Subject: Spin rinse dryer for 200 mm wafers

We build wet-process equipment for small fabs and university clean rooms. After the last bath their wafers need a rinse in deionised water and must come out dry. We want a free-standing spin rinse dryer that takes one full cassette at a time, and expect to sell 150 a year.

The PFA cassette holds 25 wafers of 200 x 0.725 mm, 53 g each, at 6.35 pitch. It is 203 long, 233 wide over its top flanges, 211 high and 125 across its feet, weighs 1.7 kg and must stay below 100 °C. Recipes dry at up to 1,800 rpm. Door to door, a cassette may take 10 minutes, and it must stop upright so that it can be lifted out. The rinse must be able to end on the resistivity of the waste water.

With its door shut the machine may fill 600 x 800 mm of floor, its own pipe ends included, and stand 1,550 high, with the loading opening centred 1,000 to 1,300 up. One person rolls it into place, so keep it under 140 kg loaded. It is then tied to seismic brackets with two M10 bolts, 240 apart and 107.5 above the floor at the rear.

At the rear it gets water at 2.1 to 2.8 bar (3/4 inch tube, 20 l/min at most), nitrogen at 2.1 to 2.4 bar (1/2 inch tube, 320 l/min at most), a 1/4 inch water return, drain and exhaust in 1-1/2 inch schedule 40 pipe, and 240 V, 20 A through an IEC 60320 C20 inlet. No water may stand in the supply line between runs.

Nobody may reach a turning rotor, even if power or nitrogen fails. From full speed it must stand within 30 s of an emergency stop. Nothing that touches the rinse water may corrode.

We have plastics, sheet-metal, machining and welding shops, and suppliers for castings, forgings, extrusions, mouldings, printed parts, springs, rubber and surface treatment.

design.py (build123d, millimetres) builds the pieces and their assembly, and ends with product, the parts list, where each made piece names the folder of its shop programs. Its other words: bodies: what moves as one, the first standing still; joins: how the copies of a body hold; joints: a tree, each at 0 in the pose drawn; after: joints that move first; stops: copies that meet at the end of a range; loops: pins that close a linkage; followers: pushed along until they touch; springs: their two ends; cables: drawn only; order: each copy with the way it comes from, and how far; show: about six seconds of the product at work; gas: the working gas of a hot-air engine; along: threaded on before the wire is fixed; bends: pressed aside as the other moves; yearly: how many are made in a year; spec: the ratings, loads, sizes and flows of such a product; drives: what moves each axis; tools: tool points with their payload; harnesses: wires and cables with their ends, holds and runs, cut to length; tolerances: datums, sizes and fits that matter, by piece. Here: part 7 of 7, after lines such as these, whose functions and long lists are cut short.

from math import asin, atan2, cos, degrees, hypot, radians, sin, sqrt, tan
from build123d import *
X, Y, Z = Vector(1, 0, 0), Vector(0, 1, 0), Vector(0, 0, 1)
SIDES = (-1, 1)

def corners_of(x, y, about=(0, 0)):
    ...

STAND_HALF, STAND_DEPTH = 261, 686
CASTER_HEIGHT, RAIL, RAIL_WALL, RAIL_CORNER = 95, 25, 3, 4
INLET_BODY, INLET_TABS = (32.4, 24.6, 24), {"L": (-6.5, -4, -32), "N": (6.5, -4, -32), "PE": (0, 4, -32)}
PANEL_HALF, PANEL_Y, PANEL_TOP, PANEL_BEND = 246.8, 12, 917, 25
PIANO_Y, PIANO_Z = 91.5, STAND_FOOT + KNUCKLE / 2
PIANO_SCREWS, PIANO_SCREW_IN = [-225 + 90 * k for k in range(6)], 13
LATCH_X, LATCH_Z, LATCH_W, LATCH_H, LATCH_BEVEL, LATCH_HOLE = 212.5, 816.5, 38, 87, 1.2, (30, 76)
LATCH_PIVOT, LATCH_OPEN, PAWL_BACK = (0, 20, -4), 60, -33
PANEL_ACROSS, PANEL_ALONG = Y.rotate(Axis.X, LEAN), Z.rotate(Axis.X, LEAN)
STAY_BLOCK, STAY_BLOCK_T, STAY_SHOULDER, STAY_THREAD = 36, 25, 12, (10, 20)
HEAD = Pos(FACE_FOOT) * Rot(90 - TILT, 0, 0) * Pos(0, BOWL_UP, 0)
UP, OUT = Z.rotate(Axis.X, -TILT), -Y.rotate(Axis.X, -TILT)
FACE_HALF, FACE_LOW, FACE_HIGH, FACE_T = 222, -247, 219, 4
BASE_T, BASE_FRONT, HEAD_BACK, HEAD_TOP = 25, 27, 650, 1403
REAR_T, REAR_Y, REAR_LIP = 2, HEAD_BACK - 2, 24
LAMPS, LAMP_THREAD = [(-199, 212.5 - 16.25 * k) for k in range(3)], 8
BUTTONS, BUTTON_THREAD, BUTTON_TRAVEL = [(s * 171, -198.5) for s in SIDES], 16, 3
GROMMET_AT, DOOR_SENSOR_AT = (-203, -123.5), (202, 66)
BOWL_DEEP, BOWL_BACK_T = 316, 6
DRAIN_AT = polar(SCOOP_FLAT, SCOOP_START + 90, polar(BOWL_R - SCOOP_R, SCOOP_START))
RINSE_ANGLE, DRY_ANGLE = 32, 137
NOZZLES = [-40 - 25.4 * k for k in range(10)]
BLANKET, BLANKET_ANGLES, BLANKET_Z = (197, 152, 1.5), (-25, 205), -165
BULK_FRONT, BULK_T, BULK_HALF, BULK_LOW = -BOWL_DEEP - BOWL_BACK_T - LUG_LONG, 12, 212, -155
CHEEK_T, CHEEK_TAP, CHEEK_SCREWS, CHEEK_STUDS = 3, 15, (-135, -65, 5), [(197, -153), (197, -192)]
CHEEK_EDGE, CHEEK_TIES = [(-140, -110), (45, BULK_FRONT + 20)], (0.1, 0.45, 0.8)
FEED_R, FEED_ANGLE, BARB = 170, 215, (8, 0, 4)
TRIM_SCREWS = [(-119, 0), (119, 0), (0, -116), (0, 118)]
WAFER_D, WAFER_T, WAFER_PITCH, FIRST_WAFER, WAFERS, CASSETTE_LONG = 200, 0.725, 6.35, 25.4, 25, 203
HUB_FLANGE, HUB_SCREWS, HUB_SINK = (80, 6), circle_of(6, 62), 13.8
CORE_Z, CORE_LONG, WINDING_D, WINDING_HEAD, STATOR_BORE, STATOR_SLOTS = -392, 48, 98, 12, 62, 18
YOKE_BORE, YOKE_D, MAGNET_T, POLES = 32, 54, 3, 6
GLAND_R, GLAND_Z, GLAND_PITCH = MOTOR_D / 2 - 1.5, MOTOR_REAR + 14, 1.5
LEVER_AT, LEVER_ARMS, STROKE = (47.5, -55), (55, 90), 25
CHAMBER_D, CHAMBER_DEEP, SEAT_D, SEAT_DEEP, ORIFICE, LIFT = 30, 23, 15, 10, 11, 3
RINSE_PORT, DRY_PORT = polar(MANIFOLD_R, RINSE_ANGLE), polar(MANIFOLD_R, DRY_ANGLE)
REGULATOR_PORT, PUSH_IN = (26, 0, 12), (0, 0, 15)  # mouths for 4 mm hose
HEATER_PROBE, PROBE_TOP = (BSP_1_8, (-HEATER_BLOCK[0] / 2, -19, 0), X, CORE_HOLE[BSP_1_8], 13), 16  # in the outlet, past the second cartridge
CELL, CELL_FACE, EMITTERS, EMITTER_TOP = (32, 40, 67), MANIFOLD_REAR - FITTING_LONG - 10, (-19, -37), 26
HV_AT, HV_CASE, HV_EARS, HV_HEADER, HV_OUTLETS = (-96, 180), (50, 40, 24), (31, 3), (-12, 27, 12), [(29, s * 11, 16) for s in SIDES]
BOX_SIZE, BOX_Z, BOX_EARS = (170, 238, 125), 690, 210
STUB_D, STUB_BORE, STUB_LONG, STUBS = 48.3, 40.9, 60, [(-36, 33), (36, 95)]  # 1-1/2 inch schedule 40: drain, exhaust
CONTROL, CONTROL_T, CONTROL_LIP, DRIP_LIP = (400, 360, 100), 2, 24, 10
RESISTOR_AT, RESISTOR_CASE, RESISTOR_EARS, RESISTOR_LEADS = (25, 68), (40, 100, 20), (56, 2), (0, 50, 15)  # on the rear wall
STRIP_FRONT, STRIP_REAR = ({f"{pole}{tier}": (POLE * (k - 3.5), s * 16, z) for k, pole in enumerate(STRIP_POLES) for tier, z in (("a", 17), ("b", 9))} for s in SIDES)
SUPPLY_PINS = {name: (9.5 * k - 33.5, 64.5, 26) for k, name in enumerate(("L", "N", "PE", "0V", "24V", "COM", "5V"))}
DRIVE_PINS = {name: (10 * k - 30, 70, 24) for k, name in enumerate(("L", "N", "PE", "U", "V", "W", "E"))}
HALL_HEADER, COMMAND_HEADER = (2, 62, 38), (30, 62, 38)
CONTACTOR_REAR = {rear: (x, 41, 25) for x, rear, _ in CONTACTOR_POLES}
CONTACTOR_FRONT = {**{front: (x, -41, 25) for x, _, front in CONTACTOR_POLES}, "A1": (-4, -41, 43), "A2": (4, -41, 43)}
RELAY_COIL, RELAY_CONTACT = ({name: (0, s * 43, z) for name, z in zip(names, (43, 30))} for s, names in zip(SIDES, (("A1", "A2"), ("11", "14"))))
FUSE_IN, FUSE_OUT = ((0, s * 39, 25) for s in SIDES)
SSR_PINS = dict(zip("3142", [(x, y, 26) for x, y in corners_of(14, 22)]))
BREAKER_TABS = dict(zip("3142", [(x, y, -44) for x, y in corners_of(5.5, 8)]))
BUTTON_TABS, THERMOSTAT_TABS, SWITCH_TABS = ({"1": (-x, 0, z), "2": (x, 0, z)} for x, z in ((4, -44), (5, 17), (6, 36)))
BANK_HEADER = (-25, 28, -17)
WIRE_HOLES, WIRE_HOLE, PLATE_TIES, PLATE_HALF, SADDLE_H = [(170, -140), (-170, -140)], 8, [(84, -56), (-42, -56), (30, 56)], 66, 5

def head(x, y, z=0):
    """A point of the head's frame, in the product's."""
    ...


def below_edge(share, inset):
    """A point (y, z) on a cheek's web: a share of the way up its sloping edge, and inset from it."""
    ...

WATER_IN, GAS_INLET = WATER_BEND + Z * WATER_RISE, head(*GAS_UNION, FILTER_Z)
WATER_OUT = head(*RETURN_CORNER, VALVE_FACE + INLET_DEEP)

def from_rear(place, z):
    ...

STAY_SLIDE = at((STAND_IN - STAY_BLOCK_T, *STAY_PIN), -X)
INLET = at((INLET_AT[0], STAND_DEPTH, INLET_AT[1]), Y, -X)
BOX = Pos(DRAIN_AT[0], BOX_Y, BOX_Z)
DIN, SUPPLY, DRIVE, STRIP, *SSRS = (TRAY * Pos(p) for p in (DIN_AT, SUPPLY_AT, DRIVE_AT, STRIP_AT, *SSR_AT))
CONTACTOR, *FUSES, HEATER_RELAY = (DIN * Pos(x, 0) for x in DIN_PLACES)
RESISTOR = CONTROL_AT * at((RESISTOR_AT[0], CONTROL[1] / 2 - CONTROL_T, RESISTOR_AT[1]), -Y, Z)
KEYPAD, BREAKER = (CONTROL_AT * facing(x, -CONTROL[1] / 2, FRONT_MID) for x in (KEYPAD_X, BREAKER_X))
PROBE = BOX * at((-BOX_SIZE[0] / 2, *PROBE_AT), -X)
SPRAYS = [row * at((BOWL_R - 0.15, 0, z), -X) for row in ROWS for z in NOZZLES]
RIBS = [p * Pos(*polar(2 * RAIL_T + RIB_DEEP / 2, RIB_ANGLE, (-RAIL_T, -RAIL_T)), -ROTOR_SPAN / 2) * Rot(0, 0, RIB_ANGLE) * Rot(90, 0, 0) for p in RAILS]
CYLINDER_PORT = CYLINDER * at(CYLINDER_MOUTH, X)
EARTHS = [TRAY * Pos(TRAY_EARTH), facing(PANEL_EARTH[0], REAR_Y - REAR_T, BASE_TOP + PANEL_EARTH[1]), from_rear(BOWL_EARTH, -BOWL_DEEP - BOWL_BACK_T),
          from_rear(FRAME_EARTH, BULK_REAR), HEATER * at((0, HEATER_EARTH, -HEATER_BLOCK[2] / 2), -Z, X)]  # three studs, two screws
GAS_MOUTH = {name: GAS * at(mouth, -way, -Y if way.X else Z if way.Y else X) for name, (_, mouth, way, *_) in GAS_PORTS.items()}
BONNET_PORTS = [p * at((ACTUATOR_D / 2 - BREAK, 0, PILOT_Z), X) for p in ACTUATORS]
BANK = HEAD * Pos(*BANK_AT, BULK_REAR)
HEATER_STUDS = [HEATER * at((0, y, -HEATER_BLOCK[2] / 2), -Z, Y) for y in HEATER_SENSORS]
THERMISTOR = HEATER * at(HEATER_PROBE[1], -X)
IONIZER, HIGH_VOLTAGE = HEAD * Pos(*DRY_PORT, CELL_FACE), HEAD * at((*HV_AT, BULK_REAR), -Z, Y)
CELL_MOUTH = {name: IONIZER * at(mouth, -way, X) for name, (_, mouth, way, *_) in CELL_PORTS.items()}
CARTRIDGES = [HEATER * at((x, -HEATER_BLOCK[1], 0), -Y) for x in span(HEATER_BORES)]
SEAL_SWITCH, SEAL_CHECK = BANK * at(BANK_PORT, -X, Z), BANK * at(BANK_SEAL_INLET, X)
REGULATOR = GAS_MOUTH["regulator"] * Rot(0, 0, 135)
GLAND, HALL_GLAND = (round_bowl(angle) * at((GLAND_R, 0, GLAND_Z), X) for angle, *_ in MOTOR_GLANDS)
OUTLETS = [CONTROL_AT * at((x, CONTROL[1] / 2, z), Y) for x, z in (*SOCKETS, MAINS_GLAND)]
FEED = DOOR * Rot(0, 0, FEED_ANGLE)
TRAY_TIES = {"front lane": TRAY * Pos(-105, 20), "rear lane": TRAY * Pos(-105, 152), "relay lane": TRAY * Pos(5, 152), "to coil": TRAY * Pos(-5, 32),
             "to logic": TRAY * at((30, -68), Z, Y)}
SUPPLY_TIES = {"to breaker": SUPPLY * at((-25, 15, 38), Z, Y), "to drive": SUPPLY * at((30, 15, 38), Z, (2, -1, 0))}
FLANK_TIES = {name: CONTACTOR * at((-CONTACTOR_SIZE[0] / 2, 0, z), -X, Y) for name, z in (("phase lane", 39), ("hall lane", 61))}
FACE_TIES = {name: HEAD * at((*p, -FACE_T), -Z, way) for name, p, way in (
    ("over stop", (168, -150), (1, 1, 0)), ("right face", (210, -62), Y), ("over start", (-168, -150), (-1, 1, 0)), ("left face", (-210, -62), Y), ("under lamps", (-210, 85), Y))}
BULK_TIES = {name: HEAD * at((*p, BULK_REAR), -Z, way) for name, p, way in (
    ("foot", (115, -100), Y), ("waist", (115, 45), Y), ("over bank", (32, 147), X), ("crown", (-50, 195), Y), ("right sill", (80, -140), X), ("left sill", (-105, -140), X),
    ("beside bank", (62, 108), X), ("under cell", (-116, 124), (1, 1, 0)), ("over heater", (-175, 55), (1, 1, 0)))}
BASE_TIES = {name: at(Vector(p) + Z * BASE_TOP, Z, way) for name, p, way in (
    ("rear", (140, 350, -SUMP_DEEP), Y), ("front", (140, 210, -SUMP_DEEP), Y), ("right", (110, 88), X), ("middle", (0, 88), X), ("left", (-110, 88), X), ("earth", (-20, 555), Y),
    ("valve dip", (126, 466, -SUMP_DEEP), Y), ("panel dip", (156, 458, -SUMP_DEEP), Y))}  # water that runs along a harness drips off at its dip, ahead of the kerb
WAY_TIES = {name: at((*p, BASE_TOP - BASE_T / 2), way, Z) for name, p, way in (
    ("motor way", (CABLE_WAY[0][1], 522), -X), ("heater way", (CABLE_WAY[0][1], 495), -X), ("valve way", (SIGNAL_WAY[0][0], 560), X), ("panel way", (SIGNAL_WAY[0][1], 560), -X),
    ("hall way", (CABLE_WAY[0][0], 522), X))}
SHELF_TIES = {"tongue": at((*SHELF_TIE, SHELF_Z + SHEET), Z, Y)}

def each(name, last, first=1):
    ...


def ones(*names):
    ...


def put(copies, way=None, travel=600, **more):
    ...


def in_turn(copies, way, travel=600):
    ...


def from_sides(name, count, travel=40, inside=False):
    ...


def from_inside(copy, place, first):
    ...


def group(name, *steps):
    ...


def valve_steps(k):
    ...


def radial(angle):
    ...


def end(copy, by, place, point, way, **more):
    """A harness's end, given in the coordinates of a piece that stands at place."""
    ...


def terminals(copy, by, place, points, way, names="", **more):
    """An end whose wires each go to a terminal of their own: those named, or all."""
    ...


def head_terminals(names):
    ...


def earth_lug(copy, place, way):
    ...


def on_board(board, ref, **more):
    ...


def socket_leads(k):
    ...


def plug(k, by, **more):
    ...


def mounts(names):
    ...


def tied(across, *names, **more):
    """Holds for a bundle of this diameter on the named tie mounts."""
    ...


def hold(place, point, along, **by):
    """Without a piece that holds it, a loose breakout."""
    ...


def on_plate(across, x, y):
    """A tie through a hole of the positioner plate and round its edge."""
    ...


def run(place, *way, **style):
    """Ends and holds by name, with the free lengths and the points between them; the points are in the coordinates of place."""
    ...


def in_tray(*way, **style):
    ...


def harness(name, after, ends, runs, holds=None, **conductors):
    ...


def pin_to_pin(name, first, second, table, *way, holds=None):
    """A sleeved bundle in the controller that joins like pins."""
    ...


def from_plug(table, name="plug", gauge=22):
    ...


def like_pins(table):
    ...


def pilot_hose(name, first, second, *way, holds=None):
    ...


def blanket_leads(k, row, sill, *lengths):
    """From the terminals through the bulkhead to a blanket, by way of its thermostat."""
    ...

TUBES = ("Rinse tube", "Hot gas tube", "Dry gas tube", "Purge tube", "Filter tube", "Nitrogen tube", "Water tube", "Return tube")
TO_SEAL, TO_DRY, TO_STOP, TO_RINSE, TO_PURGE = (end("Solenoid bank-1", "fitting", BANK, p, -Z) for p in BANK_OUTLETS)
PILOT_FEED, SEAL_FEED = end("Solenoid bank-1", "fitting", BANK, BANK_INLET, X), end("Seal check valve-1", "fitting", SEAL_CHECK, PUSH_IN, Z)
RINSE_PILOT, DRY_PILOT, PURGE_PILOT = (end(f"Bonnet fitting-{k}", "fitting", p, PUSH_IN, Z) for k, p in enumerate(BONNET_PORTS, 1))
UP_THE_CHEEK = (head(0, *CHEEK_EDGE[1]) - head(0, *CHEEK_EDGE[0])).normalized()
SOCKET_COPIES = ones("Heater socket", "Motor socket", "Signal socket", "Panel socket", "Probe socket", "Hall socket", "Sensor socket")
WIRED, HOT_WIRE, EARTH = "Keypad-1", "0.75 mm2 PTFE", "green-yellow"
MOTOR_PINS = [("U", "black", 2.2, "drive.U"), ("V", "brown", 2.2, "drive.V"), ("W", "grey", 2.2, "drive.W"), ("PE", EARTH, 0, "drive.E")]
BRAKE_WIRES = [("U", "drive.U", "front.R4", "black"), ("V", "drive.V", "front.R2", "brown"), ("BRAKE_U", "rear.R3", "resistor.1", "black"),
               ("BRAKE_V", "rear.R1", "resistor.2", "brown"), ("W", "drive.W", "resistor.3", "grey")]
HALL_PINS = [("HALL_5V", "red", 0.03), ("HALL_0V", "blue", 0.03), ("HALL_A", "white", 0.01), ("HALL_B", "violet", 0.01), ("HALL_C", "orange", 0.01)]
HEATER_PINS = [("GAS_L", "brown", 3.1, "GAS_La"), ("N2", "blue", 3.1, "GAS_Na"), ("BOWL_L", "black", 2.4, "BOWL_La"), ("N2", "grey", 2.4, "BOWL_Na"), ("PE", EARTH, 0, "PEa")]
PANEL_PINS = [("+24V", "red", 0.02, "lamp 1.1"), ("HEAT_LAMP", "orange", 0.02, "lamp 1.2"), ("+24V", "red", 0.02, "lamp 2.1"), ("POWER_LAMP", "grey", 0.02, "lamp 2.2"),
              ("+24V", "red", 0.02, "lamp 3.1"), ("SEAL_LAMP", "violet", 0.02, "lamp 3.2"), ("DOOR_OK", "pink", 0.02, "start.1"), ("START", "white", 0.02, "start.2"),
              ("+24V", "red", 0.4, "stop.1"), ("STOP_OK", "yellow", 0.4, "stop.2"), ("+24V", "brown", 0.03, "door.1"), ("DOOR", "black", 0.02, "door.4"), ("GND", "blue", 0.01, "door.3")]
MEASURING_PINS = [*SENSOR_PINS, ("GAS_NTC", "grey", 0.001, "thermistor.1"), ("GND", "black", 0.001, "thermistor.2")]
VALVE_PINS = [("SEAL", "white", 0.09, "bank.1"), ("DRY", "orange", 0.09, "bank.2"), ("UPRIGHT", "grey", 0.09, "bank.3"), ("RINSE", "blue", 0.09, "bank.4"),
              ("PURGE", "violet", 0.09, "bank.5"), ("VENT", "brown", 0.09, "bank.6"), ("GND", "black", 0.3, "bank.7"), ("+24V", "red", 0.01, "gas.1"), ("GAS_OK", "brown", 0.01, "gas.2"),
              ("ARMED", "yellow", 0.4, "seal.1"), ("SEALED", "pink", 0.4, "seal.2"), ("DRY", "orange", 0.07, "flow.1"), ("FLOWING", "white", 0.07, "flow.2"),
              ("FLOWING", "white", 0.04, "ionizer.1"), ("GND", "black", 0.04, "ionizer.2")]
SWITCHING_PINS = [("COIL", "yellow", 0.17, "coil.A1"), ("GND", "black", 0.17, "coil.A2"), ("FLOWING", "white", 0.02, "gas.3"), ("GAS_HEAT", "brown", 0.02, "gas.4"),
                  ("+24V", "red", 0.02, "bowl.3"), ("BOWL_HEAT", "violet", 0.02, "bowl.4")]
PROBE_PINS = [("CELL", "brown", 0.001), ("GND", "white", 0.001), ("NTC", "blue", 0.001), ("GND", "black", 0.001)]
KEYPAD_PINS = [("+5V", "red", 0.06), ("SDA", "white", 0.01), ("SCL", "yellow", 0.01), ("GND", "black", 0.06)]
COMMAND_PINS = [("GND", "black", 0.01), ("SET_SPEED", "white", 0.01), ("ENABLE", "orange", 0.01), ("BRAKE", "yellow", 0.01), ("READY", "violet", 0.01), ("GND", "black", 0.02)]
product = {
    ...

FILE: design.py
    # Mains, 240 V 8 A: inlet, mains cable, terminals, 16 A rocker breaker; from there the power supply and the contactor.
    # A chain of contacts feeds the relays of the contactor and of the rinse, purge and dry pilots: STOP, the door sensor's relay, a hold relay, and the seal's pressure switch.
    # Only START picks up the hold relay, so that after STOP, an open door or a loss of mains all stays off, whatever the program does.
    # Contactor, 7 A fuse, motor drive, motor socket, motor cable: the stator, 2.2 A. Its Hall sensors have a screened cable of their own.
    # Whatever drops the contactor, a loss of mains too, its break contacts put the phases on the braking resistor, and the logic board disables the drive.
    # The magnets then drive 6.6 A through it and brake with 5.4 N m, less as the speed falls: the loaded rotor is under 300 rpm in 14 s and stands in 24.
    # Contactor, 8 A fuse, two solid-state relays, heater cable: the cartridge heaters behind cut-out and thermostat, 3.1 A, and the blankets behind their thermostats, 2.4 A.
    # 24 V 2 A: relay board; panel harness: three lamps, two buttons, door sensor; valve harness: six solenoid coils, three pressure switches.
    # The ionizer's module, the cartridges' solid-state relay and the heater relay hang on the pressure switch behind the dry valve's seat, which the nozzles' back pressure closes.
    # The heater relay's contact lies in series with that solid-state relay, so that a shorted one heats nothing in still gas; over 90 C in the outlet the logic board drops the contactor.
    # 5 V 3 A: logic board, keypad and the drive's commands; by ribbon and relay board, the speed sensor board, the gas thermistor and the resistivity probe.
    # By the thermistor the logic board pulses the cartridges to 70 C in the outlet; by the sensor board's accelerometer it brakes a load that shakes the head by 0.5.
    # Earth: terminals, tray with its screwed cover, supply, drive and motor; by the heater cable, the bulkhead, the bowl with its faceplate, the heater block and the rear panel.
    # Nitrogen, 2.4 bar: gas block, solenoid bank, pilot hoses to rinse, purge and dry valves and stop cylinder; 1.2 bar from the regulator for the door seal.
    # The seal's non-return valve and detented pilot keep it inflated without mains or nitrogen; it is vented at standstill, or by the pilot's manual override.
    # That alone doesn't lock the door: the bolt's solenoid and its standstill signal are still to be worked out and wired.
    "harnesses": [
        harness("Mains cable", WIRED,
                {"inlet": terminals("Mains inlet-1", "spade 6.3", INLET * Pos(0, 0, REAR_T), INLET_TABS, -Z, after="Mains inlet-1"),
                 "strip": terminals("Mains terminals-1", "ferrule", STRIP, STRIP_REAR, Y, "PEa L0a N0a")},
                [["inlet", 125, "tongue", 78, "gland", 89, "strip"]], {**tied(8, "tongue", after="@inlet"), "gland": hold(OUTLETS[-1], (0, 0, 12), Z, by="Mains gland-1")},
                cables=[{"kind": "3x2.5 cable", "d": 8, "from": "inlet", "to": "strip",
                         "cores": [["L0", "L", "L0a", "brown", 8], ["N0", "N", "N0a", "blue", 8], ["PE", "PE", "PEa", EARTH, 0]]}]),
        harness("Front mains loom", WIRED,
                {"strip": terminals("Mains terminals-1", "ferrule", STRIP, STRIP_FRONT, -Y, "Eb PEa PEb L0a N0a L1a N1a L1b N1b N2a N2b DRIVE_La"),
                 "breaker": terminals("Rocker breaker-1", "spade 6.3", BREAKER, BREAKER_TABS, -Z), "tray": earth_lug("Earth stud-1", EARTHS[0], X),
                 "supply": terminals("Power supply-1", "ferrule", SUPPLY, SUPPLY_PINS, Y, "L N PE"), "drive": terminals("Motor drive-1", "ferrule", DRIVE, DRIVE_PINS, Y, "L N PE"),
                 "contactor": terminals("Contactor-1", "ferrule", CONTACTOR, CONTACTOR_FRONT, -Y, "4")},
                [in_tray("strip", 70, "front lane", 130, (-72, 10, 35), (-58, -20, 52), "to breaker", 70, "breaker", cover="ties"),
                 ["front lane", 115, "tray"], ["front lane", 70, "supply"], ["front lane", 80, "drive"], ["front lane", 40, "contactor"]],
                {**tied(13, "front lane"), **tied(8, "to breaker")},
                wires=[["L0", "strip.L0a", "breaker.1", "AWG14 brown", 8], ["N0", "strip.N0a", "breaker.2", "AWG14 blue", 8],
                       ["L1", "breaker.3", "strip.L1a", "AWG14 brown", 8], ["N1", "breaker.4", "strip.N1a", "AWG14 blue", 8],
                       ["L1", "strip.L1b", "supply.L", "AWG14 brown", 0.3], ["N1", "strip.N1b", "supply.N", "AWG14 blue", 0.3], ["PE", "strip.PEa", "supply.PE", f"AWG14 {EARTH}", 0],
                       ["N2", "contactor.4", "strip.N2a", "AWG14 blue", 7.7], ["PE", "strip.Eb", "tray.1", f"AWG14 {EARTH}", 0],
                       ["DRIVE_L", "strip.DRIVE_La", "drive.L", "AWG18 brown", 2.2], ["N2", "strip.N2b", "drive.N", "AWG18 blue", 2.2], ["PE", "strip.PEb", "drive.PE", f"AWG18 {EARTH}", 0]]),
        harness("Fuse links", WIRED,
                {"contactor": terminals("Contactor-1", "ferrule", CONTACTOR, CONTACTOR_FRONT, -Y, "2"),
                 **{f"fuse {k}": end(f"Fuse holder-{k}", "ferrule", p, FUSE_IN, -Y) for k, p in enumerate(FUSES, 1)}},
                [["contactor", 70, "fuse 2"], ["fuse 1", 60, "fuse 2"]],
                wires=[["L2", "contactor.2", "fuse 2.1", "AWG14 brown", 7.7], ["L2", "fuse 2.1", "fuse 1.1", "AWG14 brown", 2.2]]),  # twin ferrule at the second fuse
        harness("Rear mains loom", WIRED,
                {"strip": terminals("Mains terminals-1", "ferrule", STRIP, STRIP_REAR, Y, "PEb L1b N1b N2a N2b DRIVE_Lb"), "socket": socket_leads(0),
                 "contactor": terminals("Contactor-1", "ferrule", CONTACTOR, CONTACTOR_REAR, Y, "1 3"), "relay": terminals("Heater relay-1", "ferrule", HEATER_RELAY, RELAY_CONTACT, Y),
                 **{f"fuse {k}": end(f"Fuse holder-{k}", "ferrule", p, FUSE_OUT, Y) for k, p in enumerate(FUSES, 1)},
                 **{name: terminals(f"Solid-state relay-{k}", "fork", SSRS[k - 1], SSR_PINS, Y, "1 2", row=Z) for k, name in enumerate(("gas", "bowl"), 1)}},
                [in_tray("strip", 70, "rear lane", 125, "relay lane", cover="ties"), ["rear lane", 49, "contactor"], ["rear lane", 80, "fuse 1"],
                 ["relay lane", 50, "fuse 2"], ["relay lane", 40, "gas"], ["relay lane", 105, "bowl"], ["relay lane", 48, "relay"], in_tray("relay lane", 135, (-55, 142, 45), "socket")],
                {**tied(8, "rear lane"), **tied(7, "relay lane")},
                wires=[["L1", "strip.L1b", "contactor.1", "AWG14 brown", 7.7], ["N1", "strip.N1b", "contactor.3", "AWG14 blue", 7.7],
                       ["DRIVE_L", "fuse 1.2", "strip.DRIVE_Lb", "AWG18 brown", 2.2],
                       ["HEAT_L", "fuse 2.2", "gas.1", "AWG18 brown", 5.5], ["HEAT_L", "gas.1", "bowl.1", "AWG18 brown", 2.4], ["GAS_ON", "gas.2", "relay.11", "AWG18 brown", 3.1],
                       *([net, source, f"socket.{k}", f"AWG18 {colour}", amps]
                         for k, (source, (net, colour, amps, _)) in enumerate(zip(("relay.14", "strip.N2a", "bowl.2", "strip.N2b", "strip.PEb"), HEATER_PINS), 1))]),
        harness("Motor socket leads", WIRED,
                {"socket": socket_leads(1), "drive": terminals("Motor drive-1", "ferrule", DRIVE, DRIVE_PINS, Y, "U V W E"),
                 "front": terminals("Contactor-1", "ferrule", CONTACTOR, CONTACTOR_FRONT, -Y, "R2 R4"), "rear": terminals("Contactor-1", "ferrule", CONTACTOR, CONTACTOR_REAR, Y, "R1 R3"),
                 "resistor": end("Braking resistor-1", "lead", RESISTOR, RESISTOR_LEADS, Y)},
                [in_tray("socket", 95, "phase lane", 100, "drive", cover="braid"), ["drive", 70, "front"], ["phase lane", 135, "resistor"], ["resistor", 85, "rear"]], tied(8, "phase lane"),
                wires=[*([net, f"socket.{k}", user, f"AWG18 600 V {colour}", amps] for k, (net, colour, amps, user) in enumerate(MOTOR_PINS, 1)),
                       *([net, source, user, f"AWG18 600 V {colour}", 2.2] for net, source, user, colour in BRAKE_WIRES)]),  # twin ferrules at the drive
        pin_to_pin("Hall socket leads", socket_leads(5), end("Motor drive-1", "pluggable 3.81 5", DRIVE, HALL_HEADER, Z, row=X), HALL_PINS,
                   105, "hall lane", 135, (-122, 5, 80), holds=tied(5, "hall lane")),
        harness("24 V leads", WIRED, {"supply": terminals("Power supply-1", "ferrule", SUPPLY, SUPPLY_PINS, Y, "24V 0V"), "board": on_board("Relay", "J1")},
                [in_tray("supply", 115, (-15, 18, 36), (25, 5, 48), "board", cover="twisted")],
                wires=[["24V_IN", "supply.24V", "board.1", "AWG20 red", 0.8], ["GND", "supply.0V", "board.2", "AWG20 black", 0.8]]),
        harness("5 V leads", WIRED, {"supply": terminals("Power supply-1", "ferrule", SUPPLY, SUPPLY_PINS, Y, "5V COM"), "board": on_board("Logic", "J1")},
                [in_tray("supply", 125, (5, 12, 26), (26, -10, 20), "to logic", 80, (50, -100, 38), "board", cover="twisted")], tied(3.1, "to logic"),
                wires=[["5V_IN", "supply.5V", "board.1", "AWG22 orange", 0.2], ["GND", "supply.COM", "board.2", "AWG22 black", 0.2]]),
        harness("Switching leads", WIRED,
                {"board": on_board("Relay", "J5", keyed="coding tab at pin 1"), "coil": terminals("Contactor-1", "ferrule", CONTACTOR, CONTACTOR_FRONT, -Y, "A1 A2"),
                 "relay": terminals("Heater relay-1", "ferrule", HEATER_RELAY, RELAY_COIL, -Y),
                 **{name: terminals(f"Solid-state relay-{k}", "fork", SSRS[k - 1], SSR_PINS, -Y, "3 4", row=Z) for k, name in enumerate(("gas", "bowl"), 1)}},
                [in_tray("board", 95, (40, 32, 45), "to coil", 105, (-55, 14, 40), "coil", cover="twisted"), in_tray("board", 75, (40, 45, 48), "gas"), in_tray("board", 60, (68, 48, 48), "bowl"),
                 in_tray("board", 125, (40, 22, 58), (0, 14, 48), "relay", cover="twisted")],
                tied(3.1, "to coil"),
                wires=[*from_plug(SWITCHING_PINS, "board"),
                       ["FLOWING", "board.3", "relay.A1", "AWG22 white", 0.01], ["GND", "board.2", "relay.A2", "AWG22 black", 0.01]]),  # twin ferrules at the board
        harness("Board ribbon", WIRED, {"logic": on_board("Logic", "J2", exit=Y), "relay": on_board("Relay", "J2", exit=-Y)}, [["logic", 45, "relay"]],
                cables=[{"kind": "ribbon 30-way", "from": "logic", "to": "relay", "amps": 0.05}]),
        pin_to_pin("Drive command leads", on_board("Logic", "J4"), end("Motor drive-1", "pluggable 3.81 6", DRIVE, COMMAND_HEADER, Z, row=X, keyed="coding tab at pin 6"), COMMAND_PINS,
                   140, (45, -105, 55), "to drive", 140, (-80, -25, 78), holds=tied(5, "to drive")),
        pin_to_pin("Keypad leads", on_board("Logic", "J3"), end("Keypad-1", "lead", KEYPAD, (0, 0, 0), -Z), KEYPAD_PINS, 65),
        pin_to_pin("Valve socket leads", on_board("Relay", "J4"), socket_leads(2), VALVE_PINS, 150),
        pin_to_pin("Panel socket leads", on_board("Relay", "J3"), socket_leads(3), PANEL_PINS, 150),
        pin_to_pin("Probe socket leads", on_board("Relay", "J6"), socket_leads(4), PROBE_PINS, 150),
        pin_to_pin("Sensor socket leads", on_board("Relay", "J7"), socket_leads(6), MEASURING_PINS, 175),
        harness("Probe cable", "@head", {"probe": end("Resistivity probe-1", "lead", PROBE, (0, 0, 50), Z), "plug": plug(4, "M12 4")},
                [["probe", 420, (-108, 550, 690), (-60, 580, 660), (120, 570, 615), "plug"]],
                cables=[{"kind": "4x0.14 screened cable", "d": 4.5, "from": "probe", "to": "plug", "cores": like_pins(PROBE_PINS)}]),
        harness("Motor cable", "@head base", {"stator": end("Motor winding-1", "lead", GLAND, (0, 0, WINDING_D / 2 - GLAND_R), Z), "plug": plug(1, "M17 4", fitted_in_place=True)},
                [["stator", GLAND_R + 12 - WINDING_D / 2, "gland", 148, "motor way", 350, (-135, 570, 700), "plug"]],
                {"gland": hold(GLAND, (0, 0, 12), Z, by="Motor gland-1"), **tied(8, "motor way")},
                cables=[{"kind": "4x1 screened cable", "d": 8, "from": "stator", "to": "plug", "cores": like_pins(MOTOR_PINS)}]),
        harness("Hall cable", "@head base", {"stator": end("Motor winding-1", "lead", HALL_GLAND, (0, 0, WINDING_D / 2 - GLAND_R), Z), "plug": plug(5, "M12 8", fitted_in_place=True)},
                [["stator", GLAND_R + 12 - WINDING_D / 2, "gland", 190, "hall way", 355, (-165, 560, 700), "plug"]],
                {"gland": hold(HALL_GLAND, (0, 0, 12), Z, by="Hall gland-1"), **tied(6, "hall way")},
                cables=[{"kind": "5x0.25 screened cable", "d": 6, "from": "stator", "to": "plug", "cores": like_pins(HALL_PINS)}]),
        harness("Heater cable", "@head base", {"strip": head_terminals("GAS_Na GAS_La BOWL_La BOWL_Na PEa"), "plug": plug(0, "M17 5")},
                [["strip", 140, "heater way", 360, (-100, 570, 700), "plug"]], tied(7.4, "heater way"),
                cables=[{"kind": "5x1 cable", "d": 7.4, "from": "plug", "to": "strip",
                         "cores": [[net, str(k), entry, colour, amps] for k, (net, colour, amps, entry) in enumerate(HEATER_PINS, 1)]}]),
        harness("Thermostat leads", "Cam nut-1",
                {"strip": head_terminals("GAS_Lc GAS_HOTc"), "thermostat": terminals("Gas thermostat-1", "flag", HEATER_STUDS[0], THERMOSTAT_TABS, Y),
                 "cut-out": terminals("Heater cut-out-1", "flag", HEATER_STUDS[1], THERMOSTAT_TABS, Y)},
                [run(HEAD, "strip", 95, "fork", cover="sleeve"), ["fork", 80, "thermostat"], ["fork", 55, "cut-out"]], {"fork": hold(HEAD, (-92, -62, -422), (-1, 2, 0))},
                wires=[["GAS_L", "strip.GAS_Lc", "cut-out.1", f"{HOT_WIRE} brown", 3.1], ["GAS_SAFE", "cut-out.2", "thermostat.1", f"{HOT_WIRE} brown", 3.1],
                       ["GAS_HOT", "thermostat.2", "strip.GAS_HOTc", f"{HOT_WIRE} black", 3.1]]),
        harness("Cartridge leads", "Cam nut-1",
                {"strip": head_terminals("GAS_HOTa GAS_HOTb GAS_Nb GAS_Nc"), **{f"heater {k}": end(f"Cartridge heater-{k}", "lead", p, (0, 0, 14), Z) for k, p in enumerate(CARTRIDGES, 1)}},
                [run(HEAD, "strip", 65, "fork", cover="sleeve"), ["fork", 75, "heater 1"], ["fork", 37, "heater 2"]], {"fork": hold(HEAD, (-95, -146, -398), (2, 1, 0))},
                wires=[["GAS_HOT", "strip.GAS_HOTa", "heater 1.1", f"{HOT_WIRE} white", 1.6], ["N2", "strip.GAS_Nb", "heater 1.2", f"{HOT_WIRE} white", 1.6],
                       ["GAS_HOT", "strip.GAS_HOTb", "heater 2.1", f"{HOT_WIRE} white", 1.6], ["N2", "strip.GAS_Nc", "heater 2.2", f"{HOT_WIRE} white", 1.6]]),
        *[harness(f"Emitter lead {k}", "Cam nut-1",
                  {"supply": end("Ionizer supply-1", "lead", HIGH_VOLTAGE, HV_OUTLETS[k - 1], X), "emitter": end(f"Ion emitter-{k}", "bullet", CELL_MOUTH[f"emitter {k}"], (0, 0, EMITTER_TOP), Z)},
                  [["supply", length, "emitter"]], cables=[{"kind": f"{colour} silicone high-voltage cable, 15 kV", "d": 3, "from": "supply", "to": "emitter", "amps": 0.001}])
          for k, colour, length in ((1, "red", 80), (2, "white", 125))],
        blanket_leads(1, "c", "right sill", 140, 105, 100),
        blanket_leads(2, "b", "left sill", 90, 80, 100),
        harness("Head earth leads", "@rear panel",
                {"strip": head_terminals("Ea Ec"), "frame": earth_lug("Earth screw-1", EARTHS[3], -X), "panel": earth_lug("Earth stud-2", EARTHS[1], -X)},
                [["strip", 65, "frame"], ["strip", 145, "earth", 115, "panel"]], tied(3, "earth"),
                wires=[["PE", "strip.Ec", "frame.1", f"1.5 mm2 {EARTH}", 0], ["PE", "strip.Ea", "panel.1", f"1.5 mm2 {EARTH}", 0]]),
        harness("Bowl earth lead", "Cam nut-1", {"strip": head_terminals("PEb"), "bowl": earth_lug("Bowl earth stud-1", EARTHS[2], X)}, [["strip", 100, "bowl"]],
                wires=[["PE", "strip.PEb", "bowl.1", f"1.5 mm2 PTFE {EARTH}", 0]]),
        harness("Heater earth lead", "Cam nut-1", {"strip": head_terminals("PEc"), "block": earth_lug("Earth screw-2", EARTHS[4], X)}, [["strip", 135, "block"]],
                wires=[["PE", "strip.PEc", "block.1", f"1.5 mm2 PTFE {EARTH}", 0]]),
        harness("Valve harness", "@head base",
                {"plug": plug(2, "M17 17", keyed="insert coded N"), "sensor plug": plug(6, "M12 12"), "bank": end("Solenoid bank-1", "Micro-Fit 2x4", BANK, BANK_HEADER, Y, row=X),
                 "gas": terminals("Supply pressure switch-1", "flag", GAS_MOUTH["switch"], SWITCH_TABS, -Y), "seal": terminals("Seal pressure switch-1", "flag", SEAL_SWITCH, SWITCH_TABS, Y),
                 "flow": terminals("Flow pressure switch-1", "flag", GAS_MOUTH["flow"], SWITCH_TABS, -Y), "ionizer": end("Ionizer supply-1", "JST XH 2", HIGH_VOLTAGE, HV_HEADER, Y, row=UP),
                 "sensor": on_board("Speed sensor", "J1"), "thermistor": end("Gas thermistor-1", "lead", THERMISTOR, (0, 0, PROBE_TOP), Z)},
                [{"via": ["plug", 375, (150, 560, 650), (160, 565, 780), (150, 560, 850), "valve way", 140, (130, 525, 965), "valve dip", 110, "foot", 150, "waist", 150, "over bank"], "cover": "braid"},
                 {"via": ["sensor plug", 425, (185, 570, 620), (180, 585, 780), (158, 572, 850), "valve way"], "cover": "sleeve"},
                 run(HEAD, "over bank", 70, "fork", cover="braid"), ["fork", 35, "bank"], ["fork", 100, "seal"], ["fork", 45, "ionizer"],
                 run(HEAD, "fork", 55, "crown", 125, "gas", cover="twisted"), run(HEAD, "crown", 105, "flow", cover="twisted"),
                 run(HEAD, "fork", 95, "under cell", 94, "over heater", 62, "thermistor", cover="twisted"),
                 run(HEAD, "foot", 150, "plate 1", 132, "plate 2", 130, (-105, -35, -500), "sensor", cover="sleeve")],
                {**tied(9, "valve way", "valve dip", "foot"), **tied(8, "waist", "over bank"), **tied(3.8, "crown"), **tied(2.8, "under cell", "over heater"), "fork": hold(HEAD, (-32, 152, -358), (-2, 1, 0)),
                 "plate 1": on_plate(4.3, *PLATE_TIES[0]), "plate 2": on_plate(4.3, *PLATE_TIES[1])},
                wires=[*from_plug(VALVE_PINS), *from_plug(MEASURING_PINS, "sensor plug", 24)]),
        harness("Panel harness", "@head base",
                {"plug": plug(3, "M17 17", keyed="insert coded S"), "door": end("Door sensor-1", "lead", from_rear(DOOR_SENSOR_AT, -0.5), (0, 0, 28), Z),
                 **{name: terminals(f"Button body-{k}", "spade 2.8", HEAD * Pos(BUTTONS[k - 1]), BUTTON_TABS, -Z) for k, name in enumerate(("start", "stop"), 1)},
                 **{f"lamp {k}": end(f"{name} lamp-1", "lead", HEAD * Pos(LAMPS[k - 1]), (0, 0, -28), -Z) for k, name in enumerate(("Heater", "Power", "Seal"), 1)}},
                [{"via": ["plug", 355, (172, 545, 660), (178, 545, 780), "panel way", 145, (153, 525, 962), "panel dip", 115, "rear", 145, "front", 145, "right", 115, "middle", 115, "left"], "cover": "braid"},
                 ["front", 120, "stop"], ["left", 95, (-158, 122, 962), "start"],
                 run(HEAD, "right", 130, "over stop", 105, "right face", 145, (212, 20, -35), "door", cover="sleeve"),
                 run(HEAD, "left", 120, "over start", 105, "left face", 148, "under lamps", cover="sleeve"),
                 ["under lamps", 150, "lamp 1"], ["under lamps", 135, "lamp 2"], ["under lamps", 115, "lamp 3"]],
                {**tied(7.3, "panel way", "panel dip", "rear", "front", "right"), **tied(5.9, "middle", "left"), **tied(5.2, "over start", "left face", "under lamps"), **tied(3.8, "over stop", "right face")},
                wires=from_plug(PANEL_PINS)),
        {"name": "Door seal hose", "after": "Pin lock screw-2",
         "ends": {"door": end("Seal elbow-1", "fitting", FEED * Pos(FEED_R, 0), BARB, X, after="Seal elbow-1"), "pilot": TO_SEAL},
         "holds": {"ring": {"by": "Door ring-1", "at": (FEED * Pos(FEED_R + 20, 0) * Pos(BARB)).position, "along": radial(FEED_ANGLE)},
                   "face": {"by": "Grommet-1", "at": head(*GROMMET_AT, -FACE_T / 2), "along": -OUT},
                   **{f"tie {k}": {"tie": "Left cheek-1", "at": head(-BULK_HALF - CHEEK_T - 1.6, *below_edge(share, 4.5)), "along": UP_THE_CHEEK} for k, share in enumerate(CHEEK_TIES, 1)}},
         "runs": [["door", 20, "ring", 85, head(-190, -138, 16), head(-204, -135, 20), "face", 145, "tie 1", 100, "tie 2", 100, "tie 3", 355,
                   head(-212, 70, -345), head(-175, 100, -430), head(-95, 108, -440), "pilot"]],
         "cables": [{"kind": "black PU hose 3x2", "d": 3, "from": "door", "to": "pilot"}]},
        pilot_hose("Pilot supply hose", end("Pilot fitting-1", "fitting", GAS_MOUTH["pilot"], PUSH_IN, Z), PILOT_FEED, 62),
        pilot_hose("Seal supply hose", end("Seal regulator-1", "fitting", REGULATOR, REGULATOR_PORT, X), SEAL_FEED, 225, (148, 190, -408), (125, 122, -368), "beside bank", 46,
                   holds=tied(4, "beside bank")),
        harness("Stop and rinse hoses", "Cam nut-1",
                {"stop pilot": TO_STOP, "cylinder": end("Pilot fitting-2", "fitting", CYLINDER_PORT, PUSH_IN, Z), "rinse pilot": TO_RINSE, "valve": RINSE_PILOT},
                [run(HEAD, "stop pilot", 140, "plate", 165, (115, 100, -450), "cylinder"), run(HEAD, "rinse pilot", 130, "plate", 195, (95, 75, -455), (160, 72, -425), "valve")],
                {"plate": on_plate(8, *PLATE_TIES[2])},
                cables=[{"kind": "PU hose 4x2.5", "d": 4, "from": a, "to": b} for a, b in (("stop pilot", "cylinder"), ("rinse pilot", "valve"))]),
        pilot_hose("Dry pilot hose", TO_DRY, DRY_PILOT, 145, (-55, 115, -430), (-62, 170, -428)),
        pilot_hose("Purge pilot hose", TO_PURGE, PURGE_PILOT, 150, (20, 102, -420), (80, 115, -423)),
    ],
    "order": [
        group("base frame", put("Front rail-1"), *from_sides("Side rail", 2), put("Rear rail-1", Y), put(each("Caster plate", 4), -Z)),

        group("stand", put("Right stand side-1"), put("Stay block-1", -X), *in_turn(ones("Stand back", "Stand floor", "Shelf", "Deck", "Left stand side"), -X),
              put(each("Latch keeper", 2), -Z), put(mounts(SHELF_TIES), path=[Z * 20, Y * -STAND_DEPTH])),
        put("@base frame"), *[put([f"Caster {part}-{k}" for part in ("top", "fork", "wheel")], -Z) for k in range(1, 5)],
        *[put(each("Caster nut", 16)[k::4], path=[Vector(p), Z * -CASTER_HEIGHT]) for k, p in enumerate(corners_of(36, 36))], put(each("Caster screw", 16), Z, 60),
        put("@stand", Z), put(each("Rail screw", 6), -Z, 100),
        group("drain lid", put("Drain lid-1"), put("Drain screen-1", Y), put("Lid gasket-1", Y)),
        group("drain box", put("Drain box floor-1"), put("Drain weir-1", Z), put("Drain box side-1", X), put("Drain probe side-1", -X), put("Drain box front-1", -Y),
              *in_turn(["Drain box back-1", each("Drain stub", 2)], Y), *in_turn(ones("Drip tray", "Hose grommet"), Z), put("Resistivity probe-1", -X, 80)),
        put("@drain box", -Y, 700), put(each("Box screw", 4), Y),
        group("controller", put("Controller tray-1"), *from_sides("Tray clinch nut", 4, inside=True), put([*each("Board standoff", 10), *each("Tray stud", 12), "Earth stud-1"], -Z),
              put(mounts(TRAY_TIES), Z, 110), put([*SOCKET_COPIES, "Mains gland-1", *each("Resistor stud", 2)], Y),
              *[put(copies, path=[Y * -20, Z * 100]) for copies in (each("Socket nut", len(OUTLETS)), "Braking resistor-1", each("Resistor nut", 2))],
              put([*ones("Power supply", "Motor drive", "DIN rail", "Mains terminals", "Earth washer", "Logic board", "Relay board"), *each("Solid-state relay", 2)], Z, 110),
              put([*each("Tray nut", 12), *each("Board screw", 10), "Earth nut-1", *mounts(SUPPLY_TIES)], Z, 110),
              *in_turn(["Contactor-1", *each("Fuse holder", 2), "Heater relay-1"], Z, 110),
              put(mounts(FLANK_TIES), path=[X * -5, Z * 110]), put(ones("Keypad", "Rocker breaker"), -Y, 50)),
        put("@controller", -Y, 450), put(each("Tray screw", 4), path=[Z * 120, Y * -450]), put("Controller cover-1", path=[Z * DRIP_LIP, Y * -450]), *from_sides("Cover screw", 4, 15),
        group("bowl", put("Bowl shell-1"), put("Bowl trough-1", -UP), put("Bowl back-1", -OUT), put("Bowl rim-1", OUT), put("Trough cap-1", -UP),
              put([*ones("Drain spigot", "Bowl earth stud"), *each("Bowl lug", 4)], -OUT),
              put(each("Manifold stud", 8), radial(RINSE_ANGLE)), put(each("Manifold stud", 16, 9), radial(DRY_ANGLE)),
              put("Faceplate-1", OUT), put(each("Hinge block", 2), OUT), put(each("Cheek stud", 4), -OUT)),
        *[group(f"manifold {k}", put(f"Spray manifold-{k}"), put(f"Manifold plug-{k}", OUT)) for k in (1, 2)],
        *[group(f"nozzle-{k}", put(f"Spray nozzle-{k}"), put(f"Swirl core-{k}", -p.z_axis.direction, 20)) for k, p in enumerate(SPRAYS, 1)],
        group("seal adapter", put("Seal adapter-1"), put("Ferrofluid seal-1", -OUT), put("Seal circlip-1", in_place="opened"),  # pliers close this ring
              put(ones("Lip seal", "Bowl seal"), OUT)),
        group("motor shaft", put("Motor shaft-1"), put("Drive pin-1", OUT), put(["Motor rotor-1", *each("Motor magnet", POLES)], -OUT, 140),
              put(ones("Rear bearing inner", "Rear bearing outer"), -OUT, 70)),
        group("motor", put("Motor housing-1"), put(ones("Motor stator", "Motor winding"), -OUT, 90), put("Stator screw-1", UP),
              put("Motor gland-1", GLAND.z_axis.direction), put("Hall gland-1", HALL_GLAND.z_axis.direction),
              put("Front bell-1", OUT), put(each("Front bell screw", 4), OUT),
              put("@motor shaft", -OUT, 150), put(ones("Front bearing inner", "Front bearing outer"), OUT, 60), put("Shaft spacer-1", OUT), put("@seal adapter", OUT),
              put(each("Adapter screw", 4), OUT), *in_turn(ones("Preload washer", "Rear bell", "Positioner plate"), -OUT, 70), put(each("Rear bell screw", 4), -OUT)),
        group("drive plate", put("Drive hub-1"), *in_turn(["Drive plate-1", each("Hub screw", len(HUB_SCREWS)), each("Rotor dowel", 2)], OUT)),
        group("stop lever", put("Stop lever-1"), put(["Lever anchor-1", *each("Roller shim", 2)], -OUT),
              *[put([f"Roller inner-{k}", f"Roller outer-{k}"], -OUT) for k in (1, 2)], put(each("Roller screw", 2), -OUT)),
        group("stop cylinder", put(ones("Stop cylinder", "Stop piston")), put("Pilot fitting-2", CYLINDER_PORT.z_axis.direction),
              *in_turn([*ones("Tappet nut", "Tappet screw", "Cylinder block"), each("Cylinder screw", 2)], -X)),
        *[group(f"bellows {k + 1}", put(f"Bellows flange-{k}"), *in_turn([f"Valve bellows-{k}", f"Gas poppet-{k}"], OUT), put(f"Flange seal-{k}", in_place="opened")) for k in (1, 2)],
        *[step for k in (1, 2, 3) for step in (
            group(f"piston {k}", put(f"Valve piston-{k}"), put([f"Stem seal-{k}", f"Piston seal-{k}"], in_place="opened")),
            group(f"actuator {k}", put(f"Valve bonnet-{k}"), put(f"Bonnet fitting-{k}", BONNET_PORTS[k - 1].z_axis.direction), put(f"@piston {k}", -OUT),
                  *in_turn([f"@bellows {k}"] if k > 1 else ones("Valve diaphragm", "Valve poppet"), OUT)))],
        group("rinse valve", put("Water block-1"), put("Water elbow-1", -UP), put("Tube connector-3", UP), put(ones("Check valve", "Return connector"), -X), *valve_steps(1)),
        group("gas block", put("Gas block-1"), put("Bleed orifice-1", -OUT), put("Tube connector-6", X), put("Tube connector-7", -X), put(ones("Purge connector", "Pilot fitting"), -UP),
              *in_turn(ones("Seal regulator", "Supply pressure switch", "Flow pressure switch"), UP), *valve_steps(2), *valve_steps(3)),
        group("solenoids", put("Solenoid bank-1"), put("Seal pressure switch-1", -X), put("Seal check valve-1", X), put("Silencer-1", -UP)),
        group("ionizer", put("Ionizer cell-1"), put("Stub adapter-1", OUT), put(each("Ion emitter", 2), UP), put("Tube connector-8", -UP)),
        group("gas heater", put("Heater block-1"), put("Pipe plug-1", X), put("Gas thermistor-1", -X), put(each("Cartridge heater", 2), -UP, 145), put(each("Tube connector", 5, 4), UP),
              put([*ones("Gas thermostat", "Heater cut-out"), "Earth washer-5"], -OUT), put("Earth screw-2", -OUT), *in_turn(["Hot gas tube-1", "@ionizer"], UP)),
        *[group(f"rail-{k}", put(f"Cassette rail-{k}"), put(f"Rail rib-{k}", p.x_axis.direction)) for k, p in enumerate(RIBS, 1)],
        group("rotor", put("Rotor back-1"), put([*each("@rail", 4), *each("Side support", 2), "Tie rod-1", *each("Retaining rod", 2)], OUT), put("Rotor front-1", OUT),
              put([*each("Rod retainer", 2), *each("Rail ramp", 4)], OUT),
              put(each("Balance weight", 4), UP, 120),
              put(each("Rod sleeve", 2), OUT, 210), *[put(f"Trim screw-{k}", path=[OUT * 20, X * -x - UP * y, OUT * 220]) for k, (x, y) in enumerate(TRIM_SCREWS, 1)]),
        group("load", put("Cassette-1"), put(each("Wafer", WAFERS), UP, 220)),
        group("window", put("Door window-1"), put("Door seal-1", in_place="opened"), put(ones("Seal elbow", "Window bezel"), OUT)),
        group("door", put("Door ring-1"), put(ones("Hinge leaf", "Door handle"), -OUT), put([*each("Door plate screw", 4), *each("Leaf screw", 3)], -OUT), put("@window", -OUT),
              put(each("Door screw", 8), OUT)),
        *[group(name.lower(), put(f"{name}-1"), put(each("Shock mount", k + 1, k), -Z), put(each("Mount nut", k + 1, k), Z)) for name, k in (("Left cheek", 1), ("Right cheek", 3))],
        group("rear panel", put("Rear panel-1"), *from_sides("Rear clinch nut", 4, inside=True), put([*each("Filter clip", 2), *ones("Water union", "Nitrogen union", "Return union")], -Y),
              put([*each("Clip screw", 4), *ones("Water union nut", "Nitrogen union nut", "Return union nut")], Y), put("Nitrogen filter-1", -Y),
              put("Earth stud-2", Y), *in_turn(["Earth washer-2", "Earth nut-2"], -Y)),
        group("head base", put("Head base-1"), put(mounts(BASE_TIES), Z), *[put(copy, path=[p.z_axis.direction * 5, Z * 50]) for copy, p in zip(mounts(WAY_TIES), WAY_TIES.values())],
              put("Cable kerb-1", Z)),
        group("drain hose", put("Drain hose-1"), put("Hose clamp-1", OUT)),
        group("shroud", put("Shroud top-1"), put("Left shroud side-1", -X), put("Right shroud side-1", X)),
        group("head", put("@bowl"),
              *[step for k, a in enumerate((RINSE_ANGLE, DRY_ANGLE), 1) for step in (
                  *in_turn([f"Manifold gasket-{k}", f"@manifold {k}", each("Manifold nut", 8 * k, 8 * k - 7)], radial(a)),
                  put(each("@nozzle", 10 * k, 10 * k - 9), path=[radial(a) * -40, OUT * BOWL_DEEP]))],
              put("Bowl plug-1", path=[radial(DRY_ANGLE) * -20, OUT * 40]), put(each("Tube connector", 2), -OUT),
              *[step for k, a in enumerate(BLANKET_ANGLES, 1) for step in in_turn([f"Blanket heater-{k}", f"Thermostat-{k}"], radial(a))],
              put(ones("Nameplate", "Heater lamp", "Power lamp", "Seal lamp", "Grommet"), OUT), put(["Button body-1", "Start button-1"], OUT, 45),
              put(["Button body-2", "Stop button-1"], OUT, 45), put([*each("Lamp nut", 3), *each("Button nut", 2), "Door sensor-1", *mounts(FACE_TIES)], -OUT), put("Sensor nut-1", -OUT),
              *in_turn(["@left cheek", "@right cheek"], -OUT),
              *[put(each(name, k + 1, k), path=[OUT * -50, X * -s * 47, Z * -200]) for name in ("Cheek washer", "Cheek nut") for k, s in zip((1, 3), SIDES)],
              put("Bulkhead-1", path=[OUT * -10, Z * 8, Y * 300]),
              put(each("Lug screw", 4), -OUT), *from_sides("Cheek screw", 6),
              put(["Heater terminals-1", *each("Earth washer", 4, 3), *each("Bulkhead grommet", 2), *mounts(BULK_TIES)], -OUT),
              put(["Earth nut-3", "Earth screw-1", *each("Terminal screw", 2)], -OUT),
              put("@motor", -OUT), *[put(f"Motor bolt-{k + 1}", path=[OUT * -25, radial(90 * k) * 40, OUT * -200]) for k in range(4)],
              put("@drive plate", OUT, 360),
              *in_turn(["@rinse valve", "@gas block", each("Valve washer", 4), each("Valve screw", 4), "@solenoids", each("Bank screw", 2), each("Heater spacer", 2),
                        "Ionizer supply-1", each("Ionizer screw", 2), "@gas heater", each("Heater screw", 2)], -OUT),
              *in_turn(["Thrust washer-1", "@stop lever", "Thrust washer-2", "Lever pivot-1", ["Plate anchor-1", *each("Sensor standoff", 2)], "Lever spring-1"], -OUT),
              put("Cam key-1", -X, 10),
              *in_turn(["Stop cam-1", "Speed sensor board-1", each("Sensor screw", 2), "@stop cylinder", each("Block washer", 2), each("Block screw", 2),
                        "Encoder disc-1", "Tab washer-1", "Cam nut-1"], -OUT, 50),
              put("Drawbolt-1", -OUT, 240), *in_turn(ones("Drawbolt washer", "Drawbolt nut"), -OUT), put("@drain hose", -OUT, 250),
              *in_turn(["@head base", each("Mount washer", 4), each("Mount screw", 4)], -Z), put("@rear panel", Y, 100), put(each("Rear foot screw", 3), Z),
              *[put(tube, in_place="threaded") for tube in ones(*TUBES) if tube != "Hot gas tube-1"],  # bent beforehand, and sprung into their fittings
              *in_turn(["@rotor", each("Rotor lock washer", 4), each("Rotor bolt", 4), "@load"], OUT, 320),  # the load is the user's, and goes in through the open door
              put("Hinge bush-1", UP, 15), put("Hinge bush-2", -UP, 15), put("@door", OUT, 50),
              *in_turn(ones("Hinge pin", "Height screw", "Jam nut"), -UP, 65), *in_turn(["Hinge pin-2", "Hinge cap screw-1"], UP, 65), put(each("Pin lock screw", 2), -X)),
        put("@head", Z), put(each("Deck screw", 4), path=[Z * -60, Y * -STAND_DEPTH]), *in_turn(["@drain lid", each("Lid screw", 4)], -Y, STAND_DEPTH),
        put("@shroud", Z, 520), *from_sides("Shroud screw", 6), *from_sides("Rear side screw", 4),
        group("service panel", put("Service panel-1"), put("Stay block-2", Y), put("Card pocket-1", Y), put([*each("Pocket screw", 3), "Blanking plug-1"], -Y),
              *[put([f"Latch housing-{k}", f"Latch lever-{k}"], -Y) for k in (1, 2)], *in_turn(["Panel stay-1", "Stay bush-1", "Stay screw-1"], X)),
        put(ones("Piano hinge", "Piano hinge leaf"), path=[Z * 30, Y * -150]), put(each("Piano screw", 6), path=[Y * 200, Z * -120]), put("@service panel", -Y, 450),
        *[from_inside(f"Panel screw-{k}", (x, PIANO_Y, PIANO_Z + PIANO_SCREW_IN), PANEL_ACROSS * 20) for k, x in enumerate(PIANO_SCREWS, 1)],
        *[from_inside(f"{name}-{k}", (s * LATCH_X, PANEL_Y - PAWL_BACK, LATCH_Z + up), Y * 20) for name, up in (("Latch pawl", 40), ("Pawl screw", 22)) for k, s in enumerate(SIDES, 1)],
        from_inside("Friction washer-1", STAY_SLIDE.position, Z * STAY_BLOCK),
        *[from_inside(copy, STAY_SLIDE.position, X * -STAY_BLOCK) for copy in ("Friction washer-2", "Stay washer-1", "Stay spring-1", "Slide screw-1")],
        group("inlet", put("Inlet plate-1"), put("Mains inlet-1", Y), put("Inlet boot-1", -Y)), put("@inlet", Y), put(each("Inlet screw", 4), Y),
    ],
    "show": [
        {"move": {"door": 160}, "seconds": 0.9},
        {"move": {"cassette": 300}, "seconds": 0.7},
        {"move": {"cassette": 0}, "seconds": 0.7},
        {"move": {"door": 0}, "seconds": 0.9},
        {"move": {"start button": BUTTON_TRAVEL}, "seconds": 0.15},
        {"move": {"start button": 0}, "seconds": 0.15},
        {"move": {"rinse valve": LIFT}, "seconds": 0.1},
        {"move": {"rotor": 360}, "seconds": 0.9, "steady": True},
        {"move": {"rotor": 540, "rinse valve": 0, "purge valve": LIFT}, "seconds": 0.3, "steady": True},
        {"move": {"rotor": 720, "purge valve": 0, "dry valve": LIFT}, "seconds": 0.2, "steady": True},
        {"move": {"rotor": 1620}, "seconds": 0.9, "steady": True},
        {"move": {"rotor": 1800, "dry valve": 0}, "seconds": 0.4},
        {"move": {"stop piston": STROKE}, "seconds": 0.3},  # it fires at 75 rpm and brings the rotor upright
        {"move": {"stop piston": 0}, "seconds": 0.3},
    ],
    "spec": {
        "size": [2 * STAND_HALF, None, HEAD_TOP],
        "grams": 115000,
        "volts": 240, "watts": 1900, "rpm": 2000, "bar": 2.8, "wafer": 200, "range_c": [15, 90],
        # only the cartridges' sheaths, in the gas, are so hot; their heads and leads are as warm as the block
        "hot": {"Cartridge heater-1": 450, "Cartridge heater-2": 450, "Blanket heater-1": 90, "Blanket heater-2": 90, "Heater block-1": 70, "Heater cut-out-1": 70},
        "wetted": [*ones("Bowl rim", "Bowl shell", "Bowl trough", "Bowl back", "Rotor front", "Rotor back", "Drive plate", "Drive hub", "Door window", "Door seal", "Spray nozzle", "Swirl core",
                          "Water block", "Gas block", "Heater block", "Ionizer cell", "Cassette rail", "Rail rib", "Side support", "Retaining rod", "Rod sleeve", "Tie rod",
                          "Seal adapter", "Lip seal", "Bowl seal", "Bowl plug", "Manifold gasket", "Valve poppet", "Valve diaphragm", "Gas poppet"), *each("Spray manifold", 2)],
        "meets": ["DI water", "N2"],
        "flows": [  # the shut dry valve still lets its bleed past
            {"of": "water", "bar": 2.8, "in": (WATER_IN.X, REAR_Y + 25, WATER_IN.Z), "out": head(*RINSE_PORT, NOZZLES[0]), "open": {"rinse valve": LIFT}, "shut": {"rinse valve": 0}, "bore": 9},
            {"of": "nitrogen", "bar": 2.4, "in": (GAS_INLET.X, REAR_Y + 25, GAS_INLET.Z), "out": head(*DRY_PORT, NOZZLES[0]), "open": {"dry valve": LIFT}, "shut": {"dry valve": 0}},
            {"of": "nitrogen", "bar": 2.4, "in": (GAS_INLET.X, REAR_Y + 25, GAS_INLET.Z), "out": head(*RINSE_PORT, NOZZLES[0]), "open": {"purge valve": LIFT}, "shut": {"purge valve": 0}},
            {"of": "water", "bar": 2.8, "in": (WATER_IN.X, REAR_Y + 25, WATER_IN.Z), "out": (WATER_OUT.X, REAR_Y + 25, WATER_OUT.Z)},
            {"of": "water", "bar": 0, "in": head(*DRAIN_AT, -BOWL_DEEP - 3), "out": (BOX * Pos(STUBS[0][0], BOX_SIZE[1] / 2 + 40, STUBS[0][1])).position},
        ],
        "loads": [{"in": copy, "bar": 2.8} for copy in ones("Spray manifold", "Water block", "Gas block", "Heater block", "Valve bonnet")],
        "mates": [["Cassette-1", "wafer slots 200"], ["Wafer-1", "wafer 200"], ["Water union-1", "3/4 inch compression socket"], ["Nitrogen union-1", "1/2 inch compression socket"],
                  ["Return union-1", "1/4 inch compression socket"], *([stub, "1-1/2 inch schedule 40 spigot"] for stub in each("Drain stub", 2)), ["Mains inlet-1", "IEC 60320 C20"]],
    },
}
